**Kick-off: manual tile cutter for 1,000 mm tiles**

Floor tilers now lay large porcelain every day, and our dealers have no hand cutter from us that takes it. We need a manual cutter that scores a tile with a wheel and then snaps it, without power or water.

**Work**
- Tiles up to 1,000 mm along the cut and 5 to 15 mm thick.
- A 600 x 600 mm tile cut corner to corner, with both halves still supported after the snap.
- Angled cuts up to 30 degrees either way, as hexagonal layouts need.
- Repeat strips from 25 to 300 mm wide.
- The scored line stays within 0.5 mm of straight over 1,000 mm.
- It takes the standard 22 x 6 x 6 mm scoring wheel that dealers stock.

**Hand and loads**
- 60 N at the grip puts at least 200 N on the wheel.
- 300 N at the grip puts at least 1,800 N on the tile for snapping, at every thickness.
- Nothing yields under 300 N at the grip, wherever the lever stands.
- It may stand on a bench narrower than the tile. Anything that then hangs free carries 100 N at its outer end.

**Handling and site**
- At most 28 kg, and at most 1,450 mm long when packed, for the van rack.
- Abrasive dust and damp are normal. It must not mark a finished floor.

**Business**
- 4,000 a year. Factory cost is at most 190 euros, tooling spread over three years.
- We have our own machining, press shop, welding, paint line and assembly. Regular suppliers cover forgings, sand, gravity and pressure castings, profiles, mouldings in plastic and rubber, springs, turned and cold-formed parts, plating, heat treatment and catalogue hardware.

Please come back with a layout, the loads worked through, and a plain list of what misses.

The designer's answer:

**What the tile asks of the hand**

Snapping sets the loads: 1,800 N from a 300 N hand is a ratio of 6. Scoring needs only 200/60 = 3.3. The force on the tile also pushes the carriage up, so the guide, its supports and the base form a closed frame in bending.

A 600 mm tile cut cornerwise leaves two triangles. Each has its centre of gravity 424/3 = 141 mm from the cut, so a narrow bed alone would drop both.

**Two rails, so the wheel cannot roll off its line**

A single round rail is the cheaper guide, but the carriage can roll about it. The wheel cuts 84 mm below the rail's axis, so a third of a degree of roll moves it 0.5 mm, the whole allowance. Two rails 132 mm apart stop the roll and leave the line in view.

Each rail is bought shafting, 25 mm across with a 5 mm wall, sawn to 1,296 mm. It weighs 3.2 kg. A solid 20 mm bar weighs the same but has less than half the stiffness. Solid 25 mm bars add 1.8 kg each and would take the estimated 24.9 kg past the 28 kg limit.

At 1,800 N on the tile the rails are lifted by 1,500 N. Over 1,236 mm between clamps that is 750 x 1,236/4 = 232 N·m a rail, or 174 MPa even if the clamps held no bending. On 5 mm tile 300 N at the grip makes it 351 MPa, or 393 with the longer grip asked for below, so the shafting must be ordered with a yield above that.

**One lever for both strokes**

A separate snapping carriage would need another 118 mm slider and a 21 mm buffer. That makes 1,457 mm, over the length limit. So one die-cast lever carries the wheel in a fork and a breaker foot on a pin.

On a 15 mm tile the wheel is 65 mm ahead of the pivot and the grip 253 mm, so 60 N gives 234 N. For scoring, the foot is flipped up onto a magnet. Lifting the lever past about 53 degrees prises it off, and it hangs ready to press.

The foot lands with the lever at 21, 31 and 42 degrees on 5, 9 and 15 mm tile. Measured level from the pivot, grip over foot pin is then 251/22.6, 227/27.6 and 189/32.8 mm: ratios of 11.1, 8.2 and 5.8. A shorter foot would help thick tile, but on a 5 mm tile with the bed fully sunk the wheel is only about 0.3 mm above the glaze.

A finger on the lever meets an anvil on one slider and stops the wheel 3 mm above the ridge. It sits about 33 mm behind the pivot, so 300 N at the grip puts 300 x 274/33 = 2.5 kN on it. It therefore stands on a hollow gusset.

**A bed that gives way and a ridge that does not**

A fixed bed level with the ridge leaves the tile no room to bend, and a ridge standing proud lets the tile rock under the wheel. So two 6 mm aluminium plates float on springs, level with the ridge, and can sink 3.5 mm.

Twelve springs, each with about 22 N of preload, hold up 260 N. The heaviest 600 mm tile weighs 120 N, so, laid evenly, it leaves the bed up until the snap. The foot's two rubber-faced wings then press on both sides of the score, with 30 mm clear between the pads. But cutting a 25 mm strip off that tile puts 120 x 0.275 = 33 N·m on one side, where bed and outrigger springs hold 28. Each spring needs about 26 N.

**The base: folded steel before aluminium profile**

An aluminium profile has a third of steel's stiffness. It would need three times the wall, weigh about the same and cost more per kilo. Cost decides for 2 mm steel sheet, laser cut and folded to a 196 x 45 mm channel with inturned lips.

At 1,800 N the bending is 1,800 x 1,232/4 = 554 N·m, about 150 MPa in the folded section alone. The 6 mm ridge is welded on top, and nine 3 mm stiffeners take its load to the sides. Everything is powder coated after welding.

**Ends and carriage from shared tools**

At 4,000 a year pressure die casting pays, and shared tools help it pay. One end support serves both ends, one rail cap all four posts and one slider both rails. The castings have walls of about 3 mm, draft and cored pockets; only seats, spigots, holes, threads and the wheel's slot are machined.

The caps screw down on machined lands, 0.2 mm clear of the rail, and a set screw in each locks it. Each slider runs on two oil-soaked bronze bushes behind wipers that brush grit off the rail. It floats on the lever's tubular pivot shaft, so it lines up on its own rail.

**Fence, corner and narrow strips**

The fence is an extruded bar on a die-cast carrier that turns 30 degrees each way. A sprung ball finds square and a wing nut locks it. A V in the middle takes a tile's corner for 45 degrees.

The side stop slides in the bar's groove. With a narrow strip the foot must come down over the stop, so there the slide is only 3.5 mm above the bed, lower than the thinnest tile.

Two folding outriggers carry the overhang on the same sprung mounts. A 3 mm plate stiffens each at its pivot.

**Bought parts and order of assembly**

Bushes, scoring wheel, ball plunger, magnet, rubber feet, hole plugs and fasteners are catalogue items. End caps, locator, stop blade, grips and wipers are injection moulded.

1. Weld and coat the base. Fit springs, sleeves and bed plates.
2. Bolt on the outriggers, then the end supports.
3. Mount the fence and square it with the ball in its seat.
4. Build the carriage, slide in the rails and push on the bumpers.
5. Lower the set into the posts, close the caps and lock the rails.

**Check against the brief**

- **1,000 mm cut:** met; the stroke is 1,076 mm. On a 15 mm tile laid cornerwise the wheel stops about 3 mm short of the tip, so the locator's V must be that much shallower.
- **5 to 15 mm:** met for the reach of wheel and foot.
- **600 mm tile cornerwise, halves supported:** met; the outriggers reach 349 mm from the cut.
- **30 degrees:** met only at nominal size; a bolt neck at the top of its tolerance stops the fence over half a degree short. The clamp slot's ends must allow for it.
- **Strips:** met, 20 to 383 mm. With the fence swung toward the stop and a narrow strip set, the wheel's screw can touch the stop past the tile's end, so the slide must be cut back there.
- **0.5 mm line:** to be tested. Play is 0.30 at the lever, 0.10 in the fork and 0.06 in the bushes; tilt and rail spacing can take the sum past 0.5. The lever's barrel must be shortened for a wave washer, which presses it against one slider and takes out the 0.30.
- **Standard wheel:** met; 6.1 mm slot and M6 axle.
- **200 N scoring:** met, 234 N at worst.
- **1,800 N snapping:** missed on 15 mm tile, at 1,730 N; 2,470 N on 9 mm. The grip must reach about 30 mm further, for 300 x 211/32.8 = 1,930 N before friction in the pivots, which is to be measured. That raises the hand's other loads by 11%.
- **No yielding at 300 N:** missed by estimate, and to be tested. The stop finger is estimated at 142 MPa against 160 for the alloy, and at 158 with the longer grip. The rail caps come to about yield at the set screw's hole and may bed in slightly. One pocket corner of the foot may pass 160 MPa in compression. At the lever's upper stop the foot's shoulder takes 300 x 284/38.7 = 2.2 kN, still to be worked out. On 5 mm tile 300 N gives 3,330 N, which brings the base close to yield even with the ridge's help and loads the foot a third harder still. The foot needs more metal at that corner, the finger a heavier gusset, the caps a thicker crown and the base thicker sheet, worked out for the longer grip, which puts 3,700 N on 5 mm tile; each half millimetre of sheet adds 1.5 kg.
- **100 N on an overhang:** missed; the plate at the pivot sees about 160 MPa of the steel's 235; the bracket's seat on the base's side is to be tested. But it tips the empty cutter: 100 x (349 - 92) = 25.7 N·m about the feet, against 244 x 92 = 22.4 N·m. The end supports need clamps to the bench.
- **28 kg:** to be weighed; estimated at 24.9 kg, or 26.4 kg with half a millimetre more sheet in the base.
- **1,450 mm:** met with the carriage slid to the fence's end, as the grip overhangs the other; 1,318 mm square, 1,408 mm with the fence fully swung.
- **Dust and damp:** to be tested; an oval window in each slider leaves the rail open to dust between the bushes, where no wiper guards it, so it must be closed. The blackened screws and nuts rust in damp and must be zinc plated. **Floor:** met, with rubber feet throughout.
- **190 euros:** not costed; parts, labour and tooling over 12,000 machines must be summed. The folded base, shared tools and bought shafting serve it.

One habit to warn of: a foot left off its magnet lies on the tile beyond the wheel and can dig in on the forward push. The edge it drags on, the one toward the wheel, needs a smooth skid.

Open points, not yet in the model that follows:

- Holding up release: bench hold-down, grip reach, the four strengthened parts, the lever's side play and upper stop, shafting, springs, clamp slot, skid, plating and cost.
- Can follow, before their tools are cut: the slider's window, the locator's V and the stop slide.

design.py (build123d, millimetres) builds the pieces and their assembly, and ends with product, the parts list, where each made piece names the folder of its shop programs. Its other words: bodies: what moves as one, the first standing still; joins: how the copies of a body hold; joints: a tree, each at 0 in the pose drawn; after: joints that move first; holds_by: the pair that keeps a setting, or hand, or load; loose: taken away before the rest moves; stops: copies that meet at the end of a range; followers: pushed along until they touch; springs: their two ends; order: each copy with the way it comes from, and how far; show: about six seconds of the product at work; prop: only held or worked on; carries: the load of its use; yearly: how many are made in a year; spec: the ratings, loads, sizes and flows of such a product. Part 1 of 2:

FILE: design.py
import functools
import math

from build123d import *


DRAFT, CORE_DRAFT, FLOOR_R = 1.5, 3, 0.6

# Base and sprung bed
SHEET, BEND_R = 2, 2
BASE_L, BASE_W, BASE_TOP, BASE_BOTTOM = 1252, 196, 48, 3
BASE_LIP = 12  # folded in under both sides
BASE_SLOT_X, BASE_SLOT_Z, BASE_SLOT, BASE_SCREW_HOLE = -346, 22, (3.5, 17, 1), 7
BED_Z, PLATE_T, PLATE_W, PLATE_L, PLATE_X, PLATE_R = 68, 6, 91, 750, -85, 4
RIDGE_W, RIDGE_R = 6, 2
RIDGE_START, RIDGE_BEVEL = -476, 60  # sawn on the slant, it reaches over the fence's pivot to a cornerwise tile's tip
STIFFENERS, STIFFENER_PITCH, STIFFENER_T, STIFFENER_H, STIFFENER_L = 9, 105, 3, 35, BASE_W - 2 * SHEET - 1
PLATE_Y = RIDGE_W / 2 + 1 + PLATE_W / 2
MOUNT_PITCH, MOUNT_ROWS = 355, 53
SINK, SLEEVE_D, SLEEVE_NECK, SLEEVE_BORE, MOUNT_HOLE = 3.5, 15, 12.5, 8.4, 13
BED_SCREW_HEAD, BED_SCREW_SUNK = 17.9, 0.3  # ISO 10642 M8; the tile slides over it
SPRING_D, SPRING_WIRE, SPRING_COILS, SPRING_FREE = 19, 1.6, 3, 20
SPRING_L = BED_Z - PLATE_T - BASE_TOP
UNDER = BASE_TOP - SHEET
TILE, TILE_T = 595, 9

# Rails and end supports; a support's x runs outward from the base's end
RAIL_D, RAIL_Y, RAIL_Z, RAIL_L = 25, 66, 161, 1296
RAIL_WALL, RAIL_CHAMFER = 5, 0.5  # hollow shafting
SUPPORT_T, SUPPORT_SOLE, BAND_T, BRIDGE_Z, POST_T, RING_R, CLAMP_GAP = 24, 2, 33, 108, 18, 18, 1
CAP_L, CAP_X, CAP_SCREW_Y, CAP_SEAT_Z, CAP_BOSS_W, CAP_CROWN = 34, POST_T / 2, 20, 11, 21, 20
HINGE_D, HINGE_L, HINGE_Y, HINGE_Z = 5, 32, -24, -8.5
CAP_LAND, CAP_PLAY = -1.2, 0.4  # the cap is screwed down on its land, clear of the rail, which its set screw locks (3 Nm)
PIN_TIGHT, CAST_GAP = 0.02, 0.6  # a pin in its reamed hole; between two coated castings
LUG_X, LUG_Z, LUG_T, LUG_GAP = -10, 20, 5, 0.5  # the gap takes both coats and the scatter of the base's bends
PAD_X, PAD_Y = 15, 92
DISH_W, DISH_DEPTH, DISH_DROP, DISH_SLOPE = 22, 6, 10, 50  # in the bridge's inner edge
COVER_SCREW_X, COVER_SCREW_Y, COVER_T = 15, 7, 2
BUMPER_D, BUMPER_L, PLUG_T = 36, 21, 2.5
BUMPER_X = BASE_L / 2 + CAP_X - CAP_L / 2 - BUMPER_L

# Carriage; the lever's x runs along its grip
CARRIAGE_X, SLIDER_L, SLIDER_R, SLIDER_END_R, SLIDER_FACE, WINDOW = 114, 118, 22.5, 20, 19.8, (36, 13)
BUSH_D, BUSH_L, BUSH_PLAY, WIPER_L, WIPER_LIP = 32, 25, 0.06, 4, 0.5
SHAFT_D, SHAFT_L, SHAFT_PLAY, SHAFT_CHAMFER = 30, 85.5, 0.04, 0.5
SPIGOT_D, SPIGOT_L, SPIGOT_PLAY = 24, 22, 0.06  # each slider floats in the shaft, and so lines up on its own rail
BARREL_R, BARREL_L, BARREL_BORE, FLANGE_T, END_PLAY = 21, 82, 34, 2, 0.3
BOSS_Y = RAIL_Y - (BARREL_L + END_PLAY) / 2 - FLANGE_T
ANVIL_Z, ANVIL_Y, FINGER_Y, TRIP_Z = -19, 22, 49.5, -8.3  # the lever's stop finger and the foot's trip meet anvils under the near slider
LEVER_ANGLE, LEVER_L, CHANNEL_SLANT = 15, 333, 30
LEVER_ROWS = [  # x, top, crease, underside, half width at the crease
    (0, 20, -7, -19, 15.5), (22, 18.5, -6, -28, 15.5), (44, 21.5, 0, -26, 15.5), (66, 28.5, 9, -14, 15.5), (88, 36.5, 18, -5, 15.5),
    (110, 41, 28, 5, 15.5), (132, 42, 35.5, 14.5, 15), (154, 42, 38, 18, 14.5), *[(x, 42, 39, 19, 14.2) for x in range(176, 360, 22)]]
GRIP_X, GRIP_Y, GRIP_Z, GRIP_L, GRIP_H, GRIP_T, PEG_D, PEG_PITCH = 282, 12.3, 30.5, 105, 23, 5, 6, 70
WHEEL_D, WHEEL_W, WHEEL_HUB, WHEEL_REACH, FORK_W, FORK_SLOT = 22, 6, 10, 58, 16, 6.1  # standard 22 x 6 x 6 wheel
WHEEL = Vector(WHEEL_REACH, 0, BED_Z + TILE_T + WHEEL_D / 2 - RAIL_Z).rotate(Axis.Y, LEVER_ANGLE)
FORK_DEPTH, AXLE_HOLE = WHEEL_D / 2 + 1.5, 6.1
WHEEL_LOW = BED_Z + 3  # on the lever's stop the wheel is 2 under the thinnest tile's face, and clear of the ridge
LEVER_LOW = math.degrees(math.acos((RAIL_Z - WHEEL_LOW - WHEEL_D / 2) / WHEEL.length) - math.atan2(WHEEL.X, -WHEEL.Z))
FOOT_PIVOT, FOOT_PIN, NOSE_W, MAGNET_R, MAGNET_D, STRIKER_HEAD = Vector(9, 0, -39), 8, 24, 30, 10, 11.2
FOOT_W, FOOT_L, FOOT_T, SOLE_L, SOLE_W, SOLE_T, SOLE_R = 200, 52, 14, 82, 11, 3, 1.5
SOLE_Y, ARCH = 56, 1  # the sole rises toward the score, so that the wing tips press first
CHIN_Z = FOOT_PIVOT.Z + FOOT_T / 2

# Fence; its origin is on its swivel axis, in the edge that the tile meets
FENCE_X, FENCE_W, FENCE_NEAR, FENCE_FAR, FENCE_SWING = -466, 85, -303, 487, 30
FENCE_SEAT, FENCE_LIP, SCALE_Z, DECK_Z, FENCE_TOP, FENCE_WALL = 62, BED_Z + 0.5, 76, 76.5, 77.5, 2.5
DECK_X, SLOT_X, GROOVE_X, GROOVE_LIP, PORT = -67, -32, -44, 2.5, (-78.5, 69.2)
FENCE_SCREW_Y, SPARE_Y, COVER_HOLE, SPARE_HOLE, FENCE_HOLE = 83, (114, 232), 13, 16, 6.6
CLAMP_Y, CLAMP_BOSS, CLAMP_HOLE, SWIVEL_D, SWIVEL_END = 10, 13, 14, 12, UNDER - 0.5
CLAMP_ANGLE = math.degrees(math.atan2(CLAMP_Y, DECK_X))
SWIVEL_BACK, SWIVEL_PLAY, SWIVEL_NOSE = -98, 0.05, 6.5
DETENT, DETENT_SEAT, PLUNGER_L, PLUNGER_GAP, BALL_D, BALL_STROKE = (-91, -50), 3.6, 16, 0.2, 4.5, 1.5  # a sprung ball finds square
INDEX_ANGLE, INDEX_L, ANGLE_STEP = 13, 36, 5  # the angle scale is read at a slit in the base
TICK, TICK_W, TICK_DEPTH, TICK_X, TICK_L = 5, 1, 0.3, -2, (3, 6)
TICK_RUNS = ((-285, 26), (25, 45))  # first short tick and number of pairs
END_CAP_L, LOCATOR_W, LOCATOR_L, LOCATOR_V, LOCATOR_SCREW_X, LOCATOR_BOSS = 17, 40, 45, 10, -39.5, 9
LOCATOR_TOP, RUN_OUT = 73.5, 35  # under the wheel's fork and nut; the wheel's gap ends beyond its reach at the bumpers
STOP_Y, STOP_MIN, STOP_W, STOP_GUIDE, STOP_KNOB_Y, STOP_KNOB_Z, STOP_BOTTOM, TABLE_Z = 105, 20, 75, 56, 26, 88, FENCE_LIP, 77
NECK_X, NECK_W, NECK_T = (4.5, 34), 66, 3  # lower than the thinnest tile where the foot lands
WING_X, WING_R, WING_T, TONGUE_W = -50, 4, 3.5, 5.8
BLADE_X, BLADE_EDGE, BLADE_L, BLADE_T, BLADE_ANGLE, BLADE_SWING, BLADE_LOCK = 76, 16, 215, 5, 49, 60, 25
BLADE_POST, BLADE_POST_D, WING_BOSS = BLADE_T + 0.3, 8.2, 13

# Fold-out arms; an arm's x runs outward from its pivot
ARM_X, ARM_OFFSET, ARM_L, ARM_HEEL, ARM_PAD_L, ARM_PITCH = -31, 20, 231, 33, 209, 110
FAR_ARM_X, FAR_ARM_FOLD = -200, 45  # on the side stop's side, under the tile
ARM_SOLE, ARM_TAB, ARM_LIP, ARM_FOOT_IN, FOOT_HOLE = 2.5, 30, 22, 13, 8  # two tabs carry rubber feet
BRACKET_LEGS, BRACKET_T, BRACKET_W, HINGE_PLATE_L, NYLON_T, ARM_HOLE = (45, 30), 5, 50, 73, 2, 8.4
ARM_PAD = Vector(ARM_L - ARM_PAD_L / 2, PLATE_W / 2 - ARM_OFFSET)

X, Y, Z = Vector(1, 0, 0), Vector(0, 1, 0), Vector(0, 0, 1)
LOW = (Align.CENTER, Align.CENTER, Align.MIN)
HIGH = (Align.CENTER, Align.CENTER, Align.MAX)
PITCH = {4: 0.7, 5: 0.8, 6: 1, 8: 1.25}


def outline(points, radius=0):
    """A polygon with round corners; a third number gives a corner its own radius."""
    with BuildSketch() as sketch:
        with BuildLine():
            Polyline([p[:2] for p in points], close=True)
        make_face()
        for x, y, r in ((*p, radius)[:3] for p in points):
            if r:
                fillet(sketch.vertices().sort_by_distance((x, y))[0], r)
    return sketch.face()


def prism(plane, shape, depth, radius=0, draft=DRAFT):
    """An outline on a plane, extruded with draft; a negative depth goes behind the plane."""
    face = outline(shape, radius) if isinstance(shape, list) else shape
    solid = Solid.extrude(face, (0, 0, depth))
    if draft:
        solid = solid.draft([f for f in solid.faces() if abs(f.normal_at().Z) < 0.5], Plane.XY, math.copysign(draft, depth))
    return plane * solid


def hollow(plane, shape, depth, radius=0, draft=CORE_DRAFT):
    """A cored pocket, with a radius round its floor."""
    core = prism(plane, shape, depth, radius, draft)
    return core.fillet(FLOOR_R, core.faces().sort_by(Axis(plane.origin, plane.z_dir * depth))[-1].edges())


def disc(d, x=0, y=0):
    return Face(Wire.make_circle(d / 2, Plane((x, y, 0))))


def arc_slot(radius, start, sweep, width):
    with BuildSketch() as slot:
        with BuildLine(mode=Mode.PRIVATE) as path:
            CenterArc((0, 0), radius, start, sweep)
        SlotArc(path.edge(), width)
    return slot.face()


def rect(x0, x1, y0, y1):
    return [(x0, y0), (x1, y0), (x1, y1), (x0, y1)]


def whole(half, axis=0):
    """Half an outline and its mirror image."""
    return half + [(-p[0], *p[1:]) if axis == 0 else (p[0], -p[1], *p[2:]) for p in reversed(half)]


def pair(solid, plane=Plane.XZ):
    return [solid, solid.mirror(plane)]


def drilled(holes):
    """What drills, taps, reamers and countersinks take away."""
    cuts = []
    for h in holes:
        r, deep = h.get("ream", h["d"]) / 2, h["depth"]
        side = [(r, 0), (r, deep), (0, deep + 0.6 * r)]
        if "tap" in h:
            side[:1] = [(h["tap"] / 2, 0), (h["tap"] / 2, h["tap_depth"]), (r, h["tap_depth"])]
        if "countersink" in h:
            side[:1] = [(h["countersink"] / 2, 0), (side[0][0], h["countersink"] / 2 - side[0][0])]
        cut = Solid.revolve(Plane.XZ * outline([(0, -1), (side[0][0], -1), *side]), 360, Axis.Z)
        cuts.append(Plane(h["at"], z_dir=h["along"]) * cut)
    return cuts


def tapped(at, along, size, deep):
    return dict(at=at, along=along, d=size - PITCH[size], depth=deep + 3 * PITCH[size], tap=size, tap_depth=deep)


def grid(columns, pitch):
    return [((i - (columns - 1) / 2) * pitch, s * MOUNT_ROWS / 2) for i in range(columns) for s in (-1, 1)]


def slope(depth, draft=DRAFT):
    return depth * math.tan(math.radians(draft))


BED_MOUNTS = [(PLATE_X + x, s * PLATE_Y + y) for s in (-1, 1) for x, y in grid(3, MOUNT_PITCH)]
ARM_MOUNTS = [(ARM_PAD.X + x, ARM_PAD.Y + y) for x, y in grid(2, ARM_PITCH)]
BASE_SCREW_X = BASE_L / 2 + LUG_X


# ---------------------------------------------------------------- base, bed and arm

def channel(width, bottom, lip):
    """Section of a sheet folded down on both sides, and in again underneath."""
    with BuildSketch() as section:
        with Locations((0, (BASE_TOP + bottom) / 2)):
            RectangleRounded(width, BASE_TOP - bottom, BEND_R + SHEET)
            RectangleRounded(width - 2 * SHEET, BASE_TOP - bottom - 2 * SHEET, BEND_R, mode=Mode.SUBTRACT)
        Rectangle(width - 2 * lip, BASE_TOP, mode=Mode.SUBTRACT)
    return section.face()


def base_openings():
    """Holes for the spring mounts, and the fence's clamp slot and index slit."""
    with BuildSketch() as top:
        with Locations(BED_MOUNTS):
            Circle(MOUNT_HOLE / 2)
        with Locations((FENCE_X, 0)):
            add(arc_slot(math.hypot(DECK_X, CLAMP_Y), CLAMP_ANGLE - FENCE_SWING - 1.2, 2 * FENCE_SWING + 2.4, 6.8))
            with Locations(Rot(0, 0, -INDEX_ANGLE) * Pos(SWIVEL_BACK - 3 - INDEX_L / 2, 0)):
                SlotOverall(INDEX_L, SHEET)
    return top.sketch


BASE_HOLES = [dict(at=(FENCE_X, 0, BASE_TOP), along=-Z, d=SWIVEL_D - 0.2, depth=SHEET + 5, ream=SWIVEL_D),
              dict(at=(FENCE_X + DETENT[0], DETENT[1], BASE_TOP), along=-Z, d=2.5, depth=SHEET + 1, countersink=DETENT_SEAT)]


def make_base():
    with BuildPart() as base:
        with BuildSketch(Plane.YZ):
            add(channel(BASE_W, BASE_BOTTOM, BASE_LIP))
        extrude(amount=BASE_L / 2, both=True)
        with BuildSketch(Plane.XY.offset(BASE_TOP)):
            add(base_openings())
        extrude(amount=-SHEET, mode=Mode.SUBTRACT)
        with BuildSketch(Plane.XZ):
            with Locations((-BASE_SCREW_X, LUG_Z), (BASE_SCREW_X, LUG_Z)):
                Circle(BASE_SCREW_HOLE / 2)
        extrude(amount=BASE_W, both=True, mode=Mode.SUBTRACT)
        with BuildSketch(Plane.XZ):
            with Locations((BASE_SLOT_X, BASE_SLOT_Z)):
                RectangleRounded(*BASE_SLOT)
        extrude(amount=BASE_W, mode=Mode.SUBTRACT)
        add(drilled(BASE_HOLES), mode=Mode.SUBTRACT)
    return base.part


RIDGE_L = BASE_L / 2 - RIDGE_START - 1


def make_ridge():
    with BuildPart() as ridge:
        with BuildSketch(Plane.YZ):
            RectangleRounded(RIDGE_W, BED_Z - BASE_TOP, RIDGE_R)
        extrude(amount=RIDGE_L)
        split(bisect_by=Plane((0, 0, (BED_Z - BASE_TOP) / 2), z_dir=X.rotate(Axis.Y, -RIDGE_BEVEL)))
    return ridge.part


def stiffener_outline():
    half, clip = STIFFENER_L / 2, BEND_R + 1
    return outline(whole([(15, -STIFFENER_H), (half, -14), (half, -clip), (half - clip, 0)]))


def make_stiffener():
    """Welded to the base's top and both sides, it carries the breaker's load from the ridge to the sides."""
    with BuildPart() as stiffener:
        extrude(stiffener_outline(), STIFFENER_T, dir=Z)
    return stiffener.part


def plate_outline(length, inner_r):
    return outline([(-length / 2, -PLATE_W / 2), (length / 2, -PLATE_W / 2), (length / 2, PLATE_W / 2, inner_r), (-length / 2, PLATE_W / 2, inner_r)], PLATE_R)


def plate_holes(columns, pitch):
    return [dict(at=(x, y, PLATE_T), along=-Z, d=9, depth=PLATE_T + 1, countersink=BED_SCREW_HEAD + 2 * BED_SCREW_SUNK) for x, y in grid(columns, pitch)]


BED_PLATE = plate_outline(PLATE_L, 10), plate_holes(3, MOUNT_PITCH)
ARM_PLATE = plate_outline(ARM_PAD_L, PLATE_R), plate_holes(2, ARM_PITCH)


def plate(face, holes):
    with BuildPart() as part:
        extrude(face, PLATE_T)
        add(drilled(holes), mode=Mode.SUBTRACT)
    return part.part


def make_bed_plate():
    return plate(*BED_PLATE)


def make_arm_plate():
    return plate(*ARM_PLATE)


def make_sleeve():
    """Its neck slides in the base; its shoulder ends the bed's travel."""
    with BuildPart() as sleeve:
        Cylinder(SLEEVE_NECK / 2, SHEET + SINK, align=LOW)
        with Locations((0, 0, SHEET + SINK)):
            Cylinder(SLEEVE_D / 2, SPRING_L - SINK, align=LOW)
        Hole(SLEEVE_BORE / 2)
    return sleeve.part


def make_spring():
    return ring(SPRING_D, SPRING_D - 2 * SPRING_WIRE, SPRING_L)


ARM_LEFT, ARM_RIGHT, RELIEF, CORNER_GAP = -ARM_OFFSET, PLATE_W - ARM_OFFSET, SHEET + BEND_R + 1, 0.4
ARM_SKIRT, ARM_TAB_X = ARM_SOLE + RELIEF, (ARM_L - RELIEF - ARM_TAB, ARM_L - RELIEF)
ARM_FEET = [(sum(ARM_TAB_X) / 2, y) for y in (ARM_LEFT + ARM_FOOT_IN, ARM_RIGHT - ARM_FOOT_IN)]


def make_arm():
    with BuildPart() as arm:
        add(prism(Plane((-ARM_OFFSET, ARM_PAD.Y, 0), Y, X), channel(PLATE_W, ARM_SOLE, ARM_LIP), ARM_OFFSET + ARM_L, draft=0))
        for x0, x1 in ((-ARM_OFFSET, ARM_TAB_X[0]), (ARM_TAB_X[1], ARM_L)):
            add(prism(Plane.XY, rect(x0, x1, ARM_LEFT, ARM_RIGHT), ARM_SKIRT, draft=0), mode=Mode.SUBTRACT)
        add([prism(Plane.XY, disc(FOOT_HOLE, *at), ARM_SKIRT, draft=0) for at in ARM_FEET], mode=Mode.SUBTRACT)
        inside = ARM_LEFT + SHEET + CORNER_GAP, ARM_RIGHT - SHEET - CORNER_GAP
        add(prism(Plane.XY.offset(BASE_TOP - RELIEF), rect(ARM_L - RELIEF, ARM_L, ARM_LEFT, ARM_RIGHT), RELIEF, draft=0), mode=Mode.SUBTRACT)
        flap = [(ARM_L - RELIEF, BASE_TOP), (ARM_L, BASE_TOP, BEND_R + SHEET), (ARM_L, ARM_SOLE), (ARM_L - SHEET, ARM_SOLE), (ARM_L - SHEET, UNDER, BEND_R), (ARM_L - RELIEF, UNDER)]
        corners = [prism(Plane.XY.offset(BASE_TOP - RELIEF), rect(0, ARM_L, y, y + RELIEF), RELIEF, draft=0) for y in (ARM_LEFT, ARM_RIGHT - RELIEF)]
        add(prism(Plane.XZ.offset(-inside[0]), flap, inside[0] - inside[1], draft=0).cut(*corners))
        heel = [(-ARM_OFFSET, ARM_LEFT), (ARM_HEEL, ARM_LEFT), (ARM_HEEL, ARM_LEFT + RELIEF), (-ARM_OFFSET, ARM_LEFT + RELIEF, ARM_OFFSET - RELIEF),
                (-ARM_OFFSET, 5), (-ARM_OFFSET - 5, 5), (-ARM_OFFSET - 5, ARM_LEFT - 5)]
        add(prism(Plane.XY, heel, BASE_TOP, draft=0), mode=Mode.SUBTRACT)  # room to swing
        with Locations(ARM_MOUNTS):
            Hole(MOUNT_HOLE / 2)
        Hole(ARM_HOLE / 2)
    return arm.part


def hinge_plate_outline():
    x0, y0 = SHEET - ARM_OFFSET, ARM_LEFT + RELIEF
    return (outline([(x0, y0, ARM_OFFSET - RELIEF), *rect(x0, x0 + HINGE_PLATE_L, y0, ARM_RIGHT - SHEET - BEND_R)[1:]], 2) - disc(ARM_HOLE)).face()


def make_hinge_plate():
    """Welded under the arm's heel, it leads the bending of an overhung arm from the pivot into both walls."""
    with BuildPart() as hinge:
        extrude(hinge_plate_outline(), STIFFENER_T, dir=Z)
    return hinge.part


BRACKET_HOLES = [dict(at=(0, -ARM_OFFSET, 0), along=-Z, d=ARM_HOLE, depth=BRACKET_T + 1)]


def make_arm_bracket():
    with BuildPart() as bracket:
        (out, down), t = BRACKET_LEGS, BRACKET_T
        add(prism(Plane.YZ.offset(-BRACKET_W / 2), [(0, 0), (-out, 0), (-out, -t), (-t, -t), (-t, -down), (0, -down)], BRACKET_W, draft=0))
        add(drilled(BRACKET_HOLES), mode=Mode.SUBTRACT)
    return bracket.part


# ---------------------------------------------------------------- end supports and rails

POST_TOP = RAIL_Z - CLAMP_GAP / 2
LUG_FACE = BASE_W / 2 + LUG_GAP + LUG_T
SUPPORT_HOLES = [h for s in (-1, 1) for h in (
    tapped((CAP_X, s * (RAIL_Y + CAP_SCREW_Y), RAIL_Z + CAP_LAND), -Z, 6, 15),
    dict(at=(0, s * (RAIL_Y + HINGE_Y), RAIL_Z + HINGE_Z), along=X, d=HINGE_D - 0.2, depth=POST_T + 2, ream=HINGE_D - PIN_TIGHT),
    dict(at=(LUG_X, s * LUG_FACE, LUG_Z), along=-s * Y, d=6.6, depth=LUG_T + 1),
    dict(at=(CAP_X, s * 88, 124), along=-s * Y, d=12, depth=7),
    dict(at=(PAD_X, s * PAD_Y, SUPPORT_SOLE), along=Z, d=FOOT_HOLE, depth=9),
    tapped((COVER_SCREW_X, s * COVER_SCREW_Y, BRIDGE_Z), -Z, 4, 9))]

SUPPORT_POCKETS = [  # in the inner face, with their depths
    ([(1.5, 46.5), (44, 46.5), (47.5, 74), (1.5, 74)], 20), ([(47, 46.5), (100, 46.5), (92.5, 83), (49, 62)], 20),
    ([(25, 18.8), (54, 41.7), (43, 41.7), (25, 24)], 25.5), ([(50, 46.8), (97, 46.8), (96, 52), (57, 53.5)], 26),
    ([(1.5, 77), (49, 77), (54, 102), (1.5, 102)], 20),
    ([(40.5, 105), (58.5, 105), (68, 117), (68, 142.5), (55, 142.5), (52, 140), (40.5, 140)], 20), ([(71, 118), (84.5, 118), (84.5, 139), (77, 139.5), (74, 143.5), (71, 143)], 20.5),
    ([(78.5, 142.5), (89, 142.5), (92.5, 150.5), (82, 150.5)], 15), ([(41, 138), (55.5, 138), (55.5, 145.5), (48.5, 154), (46, 147), (41, 147)], 14.5)]


def bridge_dish():
    """Room for the lifted wheel and its fork when the carriage is drawn back into the bumpers."""
    return hollow(Plane.YZ, rect(-DISH_W / 2, DISH_W / 2, BRIDGE_Z - DISH_DROP, BRIDGE_Z + DISH_DROP), DISH_DEPTH, draft=DISH_SLOPE)


@functools.cache
def support_casting():
    face, inward = Plane.YZ.offset(SUPPORT_T), Plane.YZ
    with BuildPart() as casting:
        add(prism(inward, whole([(118, SUPPORT_SOLE), (100, 58, 60), (93, 103), (88, 112), (88, 140), (78, 151), (56, 151), (51, 144), (37, 144), (37, BRIDGE_Z)]), SUPPORT_T, 5))
        fillet(casting.faces().sort_by(Axis.X)[-1].edges(), 3)
        band = [(18, [(116.5, SUPPORT_SOLE + 0.8), (97, 64), (53, 68), (19, 30)]), (BAND_T, [(115, SUPPORT_SOLE + 1.6), (101.5, 46), (62, 47), (22, 18)])]
        loft([Plane.YZ.offset(x) * outline(whole(half), 5) for x, half in band], ruled=True)
        add(pair(prism(inward, [(72, 128), (86, 128), (96, 152, 10), (96, POST_TOP), (72, POST_TOP)], POST_T)))  # clamp screw boss
        add(pair(prism(inward, [(37.3, 136), (60, 136), (60, POST_TOP), (37.3, POST_TOP, 6)], POST_T)))  # hinge tongue
        cradle = (disc(2 * RING_R, RAIL_Y, RAIL_Z) & outline(rect(0, 100, 0, POST_TOP))).face()
        for end in (CAP_X - CAP_L / 2, CAP_X + CAP_L / 2):
            add(pair(prism(inward, cradle, end)))
            add(pair(prism(Plane.YZ.offset(end), disc(RAIL_D - 0.6, RAIL_Y, RAIL_Z), -end, draft=1)), mode=Mode.SUBTRACT)
        add(prism(inward, rect(-90, 90, UNDER - 3.8, UNDER), -12, 1))  # ledge under the base
        lug = prism(Plane.XZ, [(0, LUG_Z - 11), (2 * LUG_X, LUG_Z - 10, 9), (2 * LUG_X, LUG_Z + 10, 9), (0, LUG_Z + 11)], -120, draft=0)
        add(pair((lug & prism(inward, rect(LUG_FACE - LUG_T, LUG_FACE, 0, 50), -30, draft=0.6)).solid()))
        for plane, points, depth, radius in (
                (Plane.YZ.offset(BAND_T), [(26, 7.5), (109.5, 7.5), (98.5, 42), (60.5, 42.5), (26, 15)], BAND_T - 3.5, 2.5),
                (face, [(78.5, 119), (86, 101), (88, 83), (49, 63), (56, 96)], SUPPORT_T - 3.5, 5),
                (face, [(54, 124), (76, 126), (76, 135), (58, 133)], 1, 2),
                (face, rect(24, 30, 48, 78), 1, 2)):
            add(pair(hollow(plane, points, -depth, radius, 2.5)), mode=Mode.SUBTRACT)
        add(hollow(inward, whole([(23, 5.5), (23, 16.5), (55, 42)]), 21, 1.6, 2), mode=Mode.SUBTRACT)
        add(hollow(inward, rect(-22.5, 22.5, 6, 15), BAND_T - 4, 2, 2), mode=Mode.SUBTRACT)
        for points, depth in SUPPORT_POCKETS:
            add(pair(hollow(inward, points, depth, 1.6, 2)), mode=Mode.SUBTRACT)
        add(bridge_dish(), mode=Mode.SUBTRACT)
        swell = prism(Plane.XZ, disc(24, CAP_X, 124), -100, draft=0) & prism(inward, rect(84.5, 88, 110, 138), -4, draft=3)  # round the side hole
        add(pair(swell.solid()))
        add(pair(prism(inward, disc(HINGE_D - 0.6, RAIL_Y + HINGE_Y, RAIL_Z + HINGE_Z), 13, draft=2)), mode=Mode.SUBTRACT)
    return casting.part


def make_end_support():
    with BuildPart() as support:
        add(support_casting())
        with Locations((CAP_X, RAIL_Y, RAIL_Z), (CAP_X, -RAIL_Y, RAIL_Z)):
            Cylinder(RAIL_D / 2, CAP_L, rotation=(0, 90, 0), mode=Mode.SUBTRACT)
        add(pair(prism(Plane.XY.offset(RAIL_Z + CAP_LAND), rect(-CAP_L, CAP_L, RAIL_Y, 100), 5, draft=0)), mode=Mode.SUBTRACT)
        add(drilled(SUPPORT_HOLES), mode=Mode.SUBTRACT)
    return support.part


CAP_HOLES = [tapped((0, 0, CAP_CROWN), -Z, 6, 11), dict(at=(-CAP_L / 2, HINGE_Y, HINGE_Z), along=X, d=HINGE_D + 0.2, depth=CAP_L + 1)]


@functools.cache
def cap_casting():
    """Hinged inboard on two ears and drawn down outboard by one screw; its origin is on the rail's axis."""
    joint, across = Plane.XY.offset(CLAMP_GAP / 2), Plane.YZ.offset(-CAP_L)
    with BuildPart() as cap:
        add(prism(across, disc(2 * RING_R), 2 * CAP_L, draft=0))
        add(prism(joint, rect(-CAP_L / 2, CAP_L / 2, -40, 40), 20), mode=Mode.INTERSECT)
        half = CAP_BOSS_W / 2
        add(prism(joint, whole([(half, 0), (half, CAP_SCREW_Y + half, 9)]), 16.5))
        add((prism(across, disc(2 * CAP_CROWN), 2 * CAP_L, draft=0) & prism(joint, rect(-half, half, -40, 40), 21)).solid())  # strap over the crown, for the set screw
        ear = prism(across, [(HINGE_Y - 5.5, CLAMP_GAP / 2), (HINGE_Y - 5, HINGE_Z - 5.2, 4.9), (HINGE_Y + 5, HINGE_Z - 5.2, 4.9),
                             (HINGE_Y + 5.5, CLAMP_GAP / 2), (-13, CLAMP_GAP / 2), (-13, 8), (HINGE_Y - 5, 3.5, 2.5)], 2 * CAP_L, draft=0)
        add((ear & prism(joint, rect(-CAP_L / 2, CAP_L / 2, -40, 0), 16)).solid())
        add(pair((ear & prism(joint, rect(POST_T / 2 + CAST_GAP, CAP_L / 2, -40, 0), -16)).solid(), Plane.YZ))
        add(prism(joint, whole([(POST_T / 2, 13.5), (POST_T / 2, CAP_SCREW_Y + 9, 8)]), CAP_LAND - CLAMP_GAP / 2, 1, CORE_DRAFT))  # land
        add(prism(across, disc(RAIL_D + CAP_PLAY), 2 * CAP_L, draft=0), mode=Mode.SUBTRACT)
        add(prism(Plane.XY.offset(17), disc(11.5, 0, CAP_SCREW_Y), CAP_SEAT_Z - 17, draft=CORE_DRAFT), mode=Mode.SUBTRACT)
        add(prism(Plane.XY.offset(CAP_SEAT_Z), disc(7.6, 0, CAP_SCREW_Y), CAP_LAND - CAP_SEAT_Z, draft=2), mode=Mode.SUBTRACT)
    return cap.part


def make_rail_cap():
    with BuildPart() as cap:
        add(cap_casting())
        add(drilled(CAP_HOLES), mode=Mode.SUBTRACT)
    return cap.part


COVER_SEAT = BRIDGE_Z - slope(COVER_SCREW_X) + COVER_T + 0.2


def make_front_cover():
    """Ribbed cover on the front support, in the support's coordinates."""
    face = Plane.YZ.offset(SUPPORT_T)
    with BuildPart() as cover:
        add(prism(face, rect(-19, 19, 34, COVER_SEAT), 5, 3))
        fillet(cover.faces().sort_by(Axis.X)[-1].edges(), 2)
        add(prism(face, rect(-17, 17, 36, BRIDGE_Z - 1.5), 3, 1.5, 5), mode=Mode.SUBTRACT)
        add([prism(face.offset(5), rect(-9, 9, z, z + 2), 1, draft=15) for z in range(42, 102, 6)])
        tab = prism(face, rect(-15, 15, BRIDGE_Z - slope(SUPPORT_T), COVER_SEAT + 5), -17)
        add(tab.split(Plane((SUPPORT_T, 0, COVER_SEAT), z_dir=(0.01, 0, -1))))
        add(prism(face, rect(-14.5, 14.5, COVER_SEAT - 1, COVER_SEAT + 3), -14))
        add(pair(prism(Plane.YZ.offset(9), rect(COVER_SCREW_Y - 5, COVER_SCREW_Y + 5, COVER_SEAT - 0.15, COVER_SEAT + 6), 12.5, draft=0.6)), mode=Mode.SUBTRACT)  # windows round the screws
        slot = [(6, -2.6), (COVER_SCREW_X + 2.3, -2.3, 2.2), (COVER_SCREW_X + 2.3, 2.3, 2.2), (6, 2.6)]
        add(pair(prism(Plane((0, COVER_SCREW_Y, BRIDGE_Z - 2)), slot, 8, draft=0)), mode=Mode.SUBTRACT)
    return cover.part


def make_rail():
    with BuildPart() as rail:
        Cylinder(RAIL_D / 2, RAIL_L)
        chamfer(rail.edges().filter_by(GeomType.CIRCLE), RAIL_CHAMFER)
        Hole(RAIL_D / 2 - RAIL_WALL)
    return rail.part


def make_rail_plug():
    with BuildPart() as plug:
        add(prism(Plane.XY, disc(RAIL_D - 1), PLUG_T))
        r = RAIL_D / 2 - RAIL_WALL  # a stem with a bead that grips the bore
        add(turned([(0, 0), (r, 0), (r - 0.1, -3), (r + 0.35, -3.8), (r + 0.35, -5), (r - 0.8, -8), (0, -8)]))
        add(prism(Plane.XY.offset(-8), disc(2 * r - 4), 8), mode=Mode.SUBTRACT)
    return plug.part


def make_bumper():
    """A rubber collar, with a lug that covers the hinge pin."""
    with BuildPart() as bumper:
        Cylinder(BUMPER_D / 2, BUMPER_L, align=LOW)
        fillet(bumper.edges().sort_by(Axis.Z)[-1], 1.5)
        add(prism(Plane.XY, rect(10, 27, -5, 5), 8, 4))
        Hole(RAIL_D / 2 - 0.2)
    return bumper.part


# ---------------------------------------------------------------- carriage

SLIDER_STOCK, BARREL_STOCK, SLIDER_PEAK = 0.4, 0.5, 24.5


def slider_core():
    """The taper that each slide leaves in the bore."""
    return prism(Plane.YZ.offset(SLIDER_L / 2), disc(BUSH_D - 0.5), -SLIDER_L / 2, draft=1)


@functools.cache
def slider_casting():
    """Its x is the rail's axis, and its spigot points to the lever."""
    with BuildPart() as slider:
        with BuildSketch():
            with BuildLine():
                crown = ThreePointArc((-SLIDER_L / 2, SLIDER_END_R), (0, SLIDER_R), (SLIDER_L / 2, SLIDER_END_R))
                Polyline(crown @ 1, (SLIDER_L / 2, 0), (-SLIDER_L / 2, 0), crown @ 0)
            make_face()
        revolve(axis=Axis.X)
        fillet(slider.edges().filter_by(GeomType.CIRCLE).filter_by(lambda e: e.is_closed), 2)
        cheek = [(y, [(30, side - 4), (14, side, 30), (0, peak, 3)]) for y, side, peak in ((-10, 15, 19), (0, 19, SLIDER_PEAK), (SLIDER_FACE, 9.5, 17))]
        loft([Plane.XZ.offset(y) * outline(whole(q + [(-p[0], *p[1:]) for p in q[1::-1]], 1), 3) for y, q in cheek], ruled=True)
        split(bisect_by=Plane.XZ.offset(SLIDER_FACE), keep=Keep.BOTTOM)
        split(bisect_by=Plane.XY.offset(-SLIDER_R - 0.05))  # land for the gate
        add(prism(Plane.XZ, disc(2 * BARREL_R + 2), -BOSS_Y - SLIDER_STOCK, draft=3))
        add(pair(prism(Plane.XZ, rect(17, 42, ANVIL_Z, ANVIL_Z + 6.5), -ANVIL_Y, 2), Plane.YZ))  # anvils
        add(prism(Plane.XZ.offset(-BOSS_Y), disc(SPIGOT_D + 1.5), -SPIGOT_L, draft=1))
        add(hollow(Plane.XZ.offset(-BOSS_Y - SPIGOT_L), disc(SPIGOT_D - 6), SPIGOT_L + 4, draft=1.5), mode=Mode.SUBTRACT)
        add(pair(slider_core(), Plane.YZ), mode=Mode.SUBTRACT)
        add(pair(hollow(Plane.XZ.offset(-BOSS_Y - SLIDER_STOCK), arc_slot(17.5, 45, 90, 3.6), 9.5, draft=2.5), Plane.XY), mode=Mode.SUBTRACT)
        with BuildSketch(Plane.XZ.offset(SLIDER_FACE)):
            Ellipse(WINDOW[0] / 2, WINDOW[1] / 2)
        with BuildSketch(Plane.XZ.offset(10)):
            Ellipse(WINDOW[0] / 2 - 2, WINDOW[1] / 2 - 1)
        loft(mode=Mode.SUBTRACT)
    return slider.part


def make_slider():
    with BuildPart() as slider:
        add(slider_casting())
        Cylinder(BUSH_D / 2, SLIDER_L, rotation=(0, 90, 0), mode=Mode.SUBTRACT)
        with BuildSketch():
            r, top = (SPIGOT_D - SPIGOT_PLAY) / 2, BOSS_Y + SPIGOT_L
            add(outline([(r, BOSS_Y), (30, BOSS_Y), (30, top), (SPIGOT_D / 2 - 0.5, top), (r, top - 1.5)]))
        revolve(axis=Axis.Y, mode=Mode.SUBTRACT)
    return slider.part


def make_wiper():
    """A ring pressed into the slider, with a thin free lip that only brushes the rail."""
    with BuildPart() as wiper:
        with BuildSketch(Plane.XZ):
            r, seat = RAIL_D / 2, BUSH_D / 2 + 0.3
            add(outline([(r + 0.7, 0), (seat, 0), (seat, WIPER_L), (r + 2.3, WIPER_L), (r + 2.1, 1.2), (r + 0.5 + WIPER_LIP, 1.2), (r + WIPER_LIP, WIPER_L), (r, WIPER_L)]))
        revolve(axis=Axis.Z)
    return wiper.part


def make_pivot_shaft():
    with BuildPart() as shaft:
        Cylinder((SHAFT_D - SHAFT_PLAY) / 2, SHAFT_L)
        chamfer(shaft.edges().filter_by(GeomType.CIRCLE), SHAFT_CHAMFER)
        Hole(SPIGOT_D / 2)
    return shaft.part


DRAW = (-Z).rotate(Axis.Y, -CHANNEL_SLANT)  # the way that the hollows and the wheel's fork open
MAGNET_AT = Vector(FOOT_PIVOT.X - MAGNET_R, 0, CHIN_Z)
CHANNEL_ROOFS = [[(17, 11.5), (21, 15), (44, 17), (62, 22.5)], [(66, 24), (88, 32), (110, 36.5)], [(115, 37), (132, 37.5), (160, 37.5)],
                 [(164.5, 37.5), (212, 37.5)], [(216.5, 37.5), (268, 37.5)], [(272.5, 37.5), (320.7, 39)]]


def channel_wedge():
    """Sets the width of the hollow under the lever."""
    return prism(Plane.YZ, whole([(8.2, 40), (13, -130)]), 450, draft=0)


def lever_hollows():
    run = DRAW * 170
    cells = [[*[(*p, 2) for p in roof], *[(x + run.X, z + run.Z) for x, z in (roof[-1], roof[0])]] for roof in CHANNEL_ROOFS]
    for cell in cells:  # draft on the ribs between them
        cell[-2], cell[-1] = (cell[-2][0] + 1.8, cell[-2][1]), (cell[-1][0] - 1.8, cell[-1][1])
    return [(prism(Plane.XZ.offset(-15), cell, 30, draft=0) & channel_wedge()).solid() for cell in cells]


def fork_core():
    root = Plane(WHEEL - DRAW * (FORK_DEPTH - 0.4), x_dir=Y, z_dir=DRAW)
    return prism(root.offset(22), rect(-2.8, 2.8, -20, 20), -22, draft=1.2)


@functools.cache
def lever_casting():
    with BuildPart() as lever:
        loft([Plane.YZ.offset(x) * outline([(0, top + 0.35), (13, top), (half, crease), (12.8, under), (0, under - 0.35),
                                            (-12.8, under), (-half, crease), (-13, top)]) for x, top, crease, under, half in LEVER_ROWS])
        tip = [(-40, -100), (LEVER_L, -100), (LEVER_L, 45, 9), (-40, 45)]
        add(Solid.fuse(*pair(prism(Plane.XZ, tip, 20))), mode=Mode.INTERSECT)
        add([prism(Plane.XZ, disc(2 * BARREL_R + 1.4), end, draft=1) for end in (BARREL_L / 2, -BARREL_L / 2 - BARREL_STOCK)])
        nose = [(-10, -12, 0), (-15, -26), (-28.5, -26, 2), (-28.5, CHIN_Z, 2), (-0.5, CHIN_Z, 1), (-0.5, -48.5, 8), (20, -52), (39, -46), (41, -28), (20, 0, 0)]
        add(pair(prism(Plane.XZ, nose, NOSE_W / 2, 3)))
        side = DRAW.cross(Y) * 7.8
        prong = [WHEEL + DRAW * 7.8 + side * s for s in (-1, 1)]
        add(pair(prism(Plane.XZ, [(5.5, -46.5), *[(p.X, p.Z, 7.4) for p in sorted(prong, key=lambda p: p.X)], (38.5, -44)], FORK_W / 2)))
        low, top = Plane(Rot(0, LEVER_LOW, 0) * Plane.XZ.location), ANVIL_Z + slope(RAIL_Y)  # the stop finger and its hollow gusset, as they lie on the anvil
        add(prism(low, [(-40, top + 4), (-25, top + 4), (-31, -35), (-39, -35)], FINGER_Y, 2))
        add(prism(low, [(-19, 5), (-38, -16), (-34, -27), (-18, -26, 4), (-6, -19)], BARREL_L / 2 - 0.5))
        add(hollow(low.offset(FINGER_Y), [(-22.5, -3.5), (-28, -22), (-11.5, -21)], 4 - FINGER_Y, 3, DRAFT), mode=Mode.SUBTRACT)
        add(hollow(low, disc(7.5, -33, -21), 36, draft=2), mode=Mode.SUBTRACT)
        seat = [(-BARREL_L / 2, 0), (-BARREL_L / 2, top - slope(BARREL_L / 2), 3), (-RAIL_Y, ANVIL_Z), (-RAIL_Y, 0)]
        add(Rot(0, LEVER_LOW, 0) * prism(Plane.YZ.offset(-23), seat, -20, draft=0), mode=Mode.SUBTRACT)
        with BuildSketch(mode=Mode.PRIVATE) as pockets:
            add(outline([(-7, -18), (-9, -28.5), (3, -28.5), (4, -38), (9, -45), (25.3, -73.2), (39, -65.3), (35.5, -45), (36.5, -31), (24.5, -8), (10, -8)]))
            Circle(BARREL_R + 1.5, mode=Mode.SUBTRACT)
            with Locations((FOOT_PIVOT.X, FOOT_PIVOT.Z)):
                Circle(FOOT_PIN - 0.5, mode=Mode.SUBTRACT)
                Rectangle(3.5, 30, align=(Align.CENTER, Align.MIN), mode=Mode.SUBTRACT)
            fillet(pockets.vertices(), 1.3)
        add([side for face in pockets.faces() for side in pair(hollow(Plane.XZ.offset(16), face, -14, draft=2))], mode=Mode.SUBTRACT)
        add(pair(prism(Plane.XZ.offset(16), rect(GRIP_X - GRIP_L / 2 - 0.5, 400, 0, 60), GRIP_Y - 16, draft=CORE_DRAFT)), mode=Mode.SUBTRACT)
        add([*lever_hollows(), fork_core()], mode=Mode.SUBTRACT)
        add(pair(prism(Plane.XZ.offset(NOSE_W / 2), disc(FOOT_PIN - 0.6, FOOT_PIVOT.X, FOOT_PIVOT.Z), -NOSE_W / 2, draft=2)), mode=Mode.SUBTRACT)
        core = BARREL_L / 2 + BARREL_STOCK
        add(pair(prism(Plane.XZ.offset(core), disc(BARREL_BORE - 0.5), -core, draft=1)), mode=Mode.SUBTRACT)
    return lever.part


LEVER_HOLES = [dict(at=(GRIP_X + s * PEG_PITCH / 2, -GRIP_Y, GRIP_Z), along=Y, d=PEG_D, depth=2 * GRIP_Y + 1) for s in (-1, 1)]
LEVER_HOLES += [dict(at=MAGNET_AT, along=Z, d=MAGNET_D + 0.1, depth=3)]


def make_lever():
    with BuildPart() as lever:
        add(lever_casting())
        split(bisect_by=Plane.XZ.offset(-BARREL_L / 2))
        with BuildSketch(Plane.XZ):
            Circle(BARREL_BORE / 2)
            with Locations((FOOT_PIVOT.X, FOOT_PIVOT.Z)):
                Circle((FOOT_PIN - PIN_TIGHT) / 2)
            with Locations((WHEEL.X, WHEEL.Z)):
                Circle(AXLE_HOLE / 2)
        extrude(amount=BARREL_L, both=True, mode=Mode.SUBTRACT)
        with Locations(Plane(WHEEL - DRAW * FORK_DEPTH, x_dir=Y, z_dir=DRAW)):
            Box(FORK_SLOT, 40, 30, align=LOW, mode=Mode.SUBTRACT)
        add(drilled(LEVER_HOLES), mode=Mode.SUBTRACT)
    return lever.part


def make_grip_cheek():
    with BuildPart() as cheek:
        add(prism(Plane.XY, rect(-GRIP_L / 2, GRIP_L / 2, -GRIP_H / 2, GRIP_H / 2), GRIP_T, 6, 2))
        fillet(cheek.faces().sort_by(Axis.Z)[-1].edges(), 3)
        with GridLocations(PEG_PITCH, 0, 2, 1):
            r = PEG_D / 2  # barbed pegs
            add(turned([(0, 0), (r - 0.05, 0), (r - 0.05, -3.9), (r + 0.35, -4.2), (r - 0.7, -7), (0, -7)]))
    return cheek.part


FOOT_HOLES = [dict(at=(0, -25, 0), along=Y, d=FOOT_PIN + 0.2, depth=52),
              dict(tapped((-FOOT_T / 2, 0, -MAGNET_R), X, 5, FOOT_T + 2), countersink=STRIKER_HEAD)]


@functools.cache
def foot_casting():
    """It hangs from its origin; the gap between its pads clears the score. Its near shoulder is the trip."""
    back, front, gap = Plane.YZ.offset(FOOT_T / 2), Plane.YZ.offset(-FOOT_T / 2), NOSE_W / 2 + CAST_GAP
    with BuildPart() as foot:
        add(prism(back, whole([(gap, -22), (gap, 9), (25, 9), (25, -7, 8), (40, -23, 30), (70, -35, 60), (FOOT_W / 2, 11 - FOOT_L), (FOOT_W / 2, -FOOT_L),
                               (13, slope(FOOT_W / 2 - 13, ARCH) - FOOT_L, 0)]), -FOOT_T, 1.5))
        add(prism(back, [(-23, TRIP_Z), (-FINGER_Y, TRIP_Z), (-FINGER_Y, -30), (-36, -24)], -FOOT_T, 1.5))
        add(hollow(front, [(-29.5, -12), (-46, -12), (-46, -24)], FOOT_T - 4, 1.3), mode=Mode.SUBTRACT)
        for slot in ([(17, -9), (20.5, -9), (23, -32), (17, -32)], [(23.5, -10), (28, -15), (35, -32), (26, -32)], [(33, -19.5), (55, -33), (38.5, -33)]):
            add(pair(hollow(front, slot, FOOT_T - 4, 1.3)), mode=Mode.SUBTRACT)
        for pocket in ([(4.5, -25.5), (12.5, -25.5), (12.5, -35.5), (52, -36), (52, -47), (15, -45.5), (9, -43.5), (1.5, -43.5), (1.5, -36), (4.5, -34)],
                       [(55, -33.5), (96.5, -43.5), (96.5, -48.5), (55, -47.7)], rect(16, 21, -6, 5.5)):
            add(pair(hollow(back, pocket, 2.5 - FOOT_T, 1.3)), mode=Mode.SUBTRACT)
    return foot.part


def make_breaker_foot():
    with BuildPart() as foot:
        add(foot_casting())
        add(drilled(FOOT_HOLES), mode=Mode.SUBTRACT)
    return foot.part


def make_breaker_pad():
    with BuildPart() as pad:
        with BuildSketch():
            RectangleRounded(SOLE_W, SOLE_L, SOLE_R)
        extrude(amount=SOLE_T)
    return pad.part

# ---------------------------------------------------------------- fence and side stop

def fence_section():
    """In x and z. The thin front passes over the bed when the fence swivels."""
    top, lip, floor = FENCE_TOP, FENCE_TOP - GROOVE_LIP, FENCE_LIP + 1.8
    with BuildSketch() as section:
        add(outline([(0, FENCE_LIP), (0, SCALE_Z), (-19, SCALE_Z), (-19, 73.5), (-22, 73.5), (-22, top),
                     (SLOT_X + 3.3, top), (SLOT_X + 3.3, lip), (SLOT_X + 5.2, lip), (SLOT_X + 5.2, floor),  # T groove for an M6 hexagon head
                     (SLOT_X - 5.2, floor), (SLOT_X - 5.2, lip), (SLOT_X - 3.3, lip), (SLOT_X - 3.3, top),
                     (GROOVE_X + 3, top), (GROOVE_X + 3, 71), (GROOVE_X - 3, 71), (GROOVE_X - 3, top),
                     (-53, top), (-54, DECK_Z), (-80, DECK_Z), (-81, top), (-FENCE_W, top, 1.5), (-FENCE_W, FENCE_SEAT, 1),
                     (-46, FENCE_SEAT, 1), (-46, FENCE_LIP)], 0.4))
        add(outline(rect(-16.5, -2.5, floor, SCALE_Z - 2), 1), mode=Mode.SUBTRACT)
        add(outline(rect(FENCE_WALL - FENCE_W, -49.5, FENCE_SEAT + FENCE_WALL, DECK_Z - FENCE_WALL), 1), mode=Mode.SUBTRACT)
        add(outline(rect(-FENCE_W + 1, PORT[0] + 2, PORT[1] - 3, PORT[1] + 3), 1))  # screw port
        with Locations(PORT):
            Circle(1.4, mode=Mode.SUBTRACT)
            Rectangle(4, 1.5, align=(Align.MIN, Align.CENTER), mode=Mode.SUBTRACT)
    return section.face()


def locator_outline(gap=0):
    half = LOCATOR_W / 2 + gap
    return [(0, half), (-30 - gap / 2, half, 12), (-LOCATOR_L - 2.5 * gap, 5 + gap / 2, 5)]  # its tip has room for the gate's vestige


def locator_notch():
    return whole(locator_outline(0.3), 1)


def make_fence_bar():
    with BuildPart() as bar:
        add(prism(Plane.XZ.offset(-FENCE_NEAR), fence_section(), FENCE_NEAR - FENCE_FAR, draft=0))
        split(bisect_by=Plane((0, FENCE_FAR, 0), z_dir=(1, -1, 0)))
        split(bisect_by=Plane((0, FENCE_NEAR, 0), z_dir=(1, 1, 0)))
        add(prism(Plane.XY.offset(FENCE_LIP), locator_notch(), 10, draft=0), mode=Mode.SUBTRACT)
        with Locations((DECK_X, CLAMP_Y)):
            Hole(CLAMP_HOLE / 2)
        with Locations((DECK_X, FENCE_SCREW_Y), (DECK_X, -FENCE_SCREW_Y)):
            Hole(FENCE_HOLE / 2)
        with BuildSketch(Plane.XY.offset(DECK_Z)):
            with Locations((DECK_X, FENCE_SCREW_Y), (DECK_X, -FENCE_SCREW_Y)):
                Circle(COVER_HOLE / 2)
            with Locations([(DECK_X, y) for y in SPARE_Y]):
                Circle(SPARE_HOLE / 2)
        extrude(amount=-FENCE_WALL, mode=Mode.SUBTRACT)
        with BuildSketch(Plane.XY.offset(SCALE_Z)):
            for k in (0, 1):
                with Locations([(TICK_X - TICK_L[k] / 2, y) for first, n in TICK_RUNS for y in range(first, first + 2 * n * TICK, TICK) if y // TICK % 2 != k]):
                    SlotCenterToCenter(TICK_L[k], TICK_W)
        extrude(amount=-TICK_DEPTH, mode=Mode.SUBTRACT)
    return bar.part


SWIVEL_WALL = 3
SWIVEL_HOLES = [*[tapped((DECK_X, s * FENCE_SCREW_Y, FENCE_SEAT), -Z, 6, 16) for s in (-1, 1)],
                tapped((0, 0, SWIVEL_END), Z, 6, 12), tapped((*DETENT, FENCE_SEAT), -Z, 8, 17),
                dict(at=(DECK_X, CLAMP_Y, DECK_Z), along=-Z, d=6.4, depth=DECK_Z - BASE_TOP),
                dict(at=(LOCATOR_SCREW_X, 0, FENCE_SEAT), along=-Z, d=4, depth=SWIVEL_WALL + 1)]


@functools.cache
def swivel_casting():
    sole, high = Plane.XY.offset(BASE_TOP), FENCE_SEAT - BASE_TOP
    with BuildPart() as swivel:
        add(prism(sole, whole([(7.5, 7, 6), (-5, 12, 10), (-57, BASE_W / 2), (SWIVEL_BACK, BASE_W / 2)], 1), high, 3))
        add(prism(sole.offset(high + 1), rect(-17, 20, -50, 50), SWIVEL_NOSE - high - 1, draft=CORE_DRAFT), mode=Mode.SUBTRACT)  # the nose lies under the ridge
        add(hollow(sole, whole([(-8, 9), (-16.5, 23)], 1), SWIVEL_NOSE - SWIVEL_WALL, 1.5), mode=Mode.SUBTRACT)
        for angle in range(-FENCE_SWING, FENCE_SWING + 1, ANGLE_STEP):  # angle scale, with a long tick at each 15 degrees
            y = slope(-SWIVEL_BACK, INDEX_ANGLE + angle)
            add(prism(sole.offset(high), rect(SWIVEL_BACK - 1, SWIVEL_BACK + (5 if angle % 15 else 10), y - 0.8, y + 0.8), -0.6, draft=20), mode=Mode.SUBTRACT)
        with BuildSketch(mode=Mode.PRIVATE) as pockets:
            add(outline(whole([(-20.5, 30.5), (-59, BASE_W / 2 - 3.5), (SWIVEL_BACK + 3.5, BASE_W / 2 - 3.5)], 1)))
            with Locations(DETENT):
                Circle(7, mode=Mode.SUBTRACT)
            with Locations([(DECK_X, y) for y in (-FENCE_SCREW_Y, CLAMP_Y, FENCE_SCREW_Y)]):
                Circle(7, mode=Mode.SUBTRACT)
                Rectangle(BASE_W, SWIVEL_WALL, mode=Mode.SUBTRACT)
            with Locations((DECK_X, 0)):
                Rectangle(SWIVEL_WALL, BASE_W, mode=Mode.SUBTRACT)
            fillet(pockets.vertices(), 1.5)
        add([hollow(sole, face, high - SWIVEL_WALL) for face in pockets.faces()], mode=Mode.SUBTRACT)
        add(prism(sole, disc(SWIVEL_D + 0.8), SWIVEL_END - BASE_TOP))  # turns in the base
        add(prism(Plane.XY.offset(FENCE_SEAT), disc(CLAMP_BOSS, DECK_X, CLAMP_Y), DECK_Z + 0.3 - FENCE_SEAT))
        neck = Plane((DECK_X, CLAMP_Y, BASE_TOP), X.rotate(Axis.Z, CLAMP_ANGLE))
        add(prism(neck, rect(-3.4, 3.4, -3.4, 3.4), 3, draft=2), mode=Mode.SUBTRACT)  # keys the square neck of the DIN 603 bolt
        for z, lead, depth in ((SWIVEL_END, disc(4.5), 6), (BASE_TOP, disc(6, DECK_X, CLAMP_Y), 24), (BASE_TOP, disc(6.2, *DETENT), 12),
                               *[(BASE_TOP, disc(4.5, DECK_X, y), 12) for y in (-FENCE_SCREW_Y, FENCE_SCREW_Y)]):
            add(prism(Plane.XY.offset(z), lead, depth, draft=2), mode=Mode.SUBTRACT)
    return swivel.part


def make_swivel_plate():
    with BuildPart() as swivel:
        add(swivel_casting())
        add(Pos(0, 0, SWIVEL_END) * ring(2 * SWIVEL_D, SWIVEL_D - SWIVEL_PLAY, BASE_TOP - SWIVEL_END), mode=Mode.SUBTRACT)
        add(drilled(SWIVEL_HOLES), mode=Mode.SUBTRACT)
    return swivel.part


def make_locator():
    """The V takes a tile's corner. The wheel runs out into a gap that fans out as far as the fence swings."""
    sole, high = Plane.XY.offset(FENCE_LIP), LOCATOR_TOP - FENCE_LIP
    with BuildPart() as locator:
        add(prism(sole, whole([(-13, 1.5, 1), (1.5 - LOCATOR_V, 1.5), (0, LOCATOR_V), *locator_outline()], 1), high, draft=1))
        fan = outline(whole([(0, 4.2), (-RUN_OUT, 4.2 + slope(RUN_OUT, FENCE_SWING))], 1)) & disc(2 * RUN_OUT + 0.4)
        add(prism(sole.offset(high), fan.face(), WHEEL_LOW - 0.7 - LOCATOR_TOP, draft=1), mode=Mode.SUBTRACT)
        add(prism(sole, disc(LOCATOR_BOSS, LOCATOR_SCREW_X), FENCE_TOP + 1 - FENCE_LIP, draft=1))  # the side stop ends its travel on it
        for leg in (disc(7.4, LOCATOR_SCREW_X), disc(3, -22, 9), disc(3, -22, -9)):  # they stand on the swivel plate
            add(prism(sole, leg, FENCE_SEAT - FENCE_LIP, draft=1))
        add(prism(Plane.XY.offset(FENCE_SEAT), disc(2.9, LOCATOR_SCREW_X), 14, draft=0.6), mode=Mode.SUBTRACT)
    return locator.part


END_SCREW_Y = PORT[0] + 7
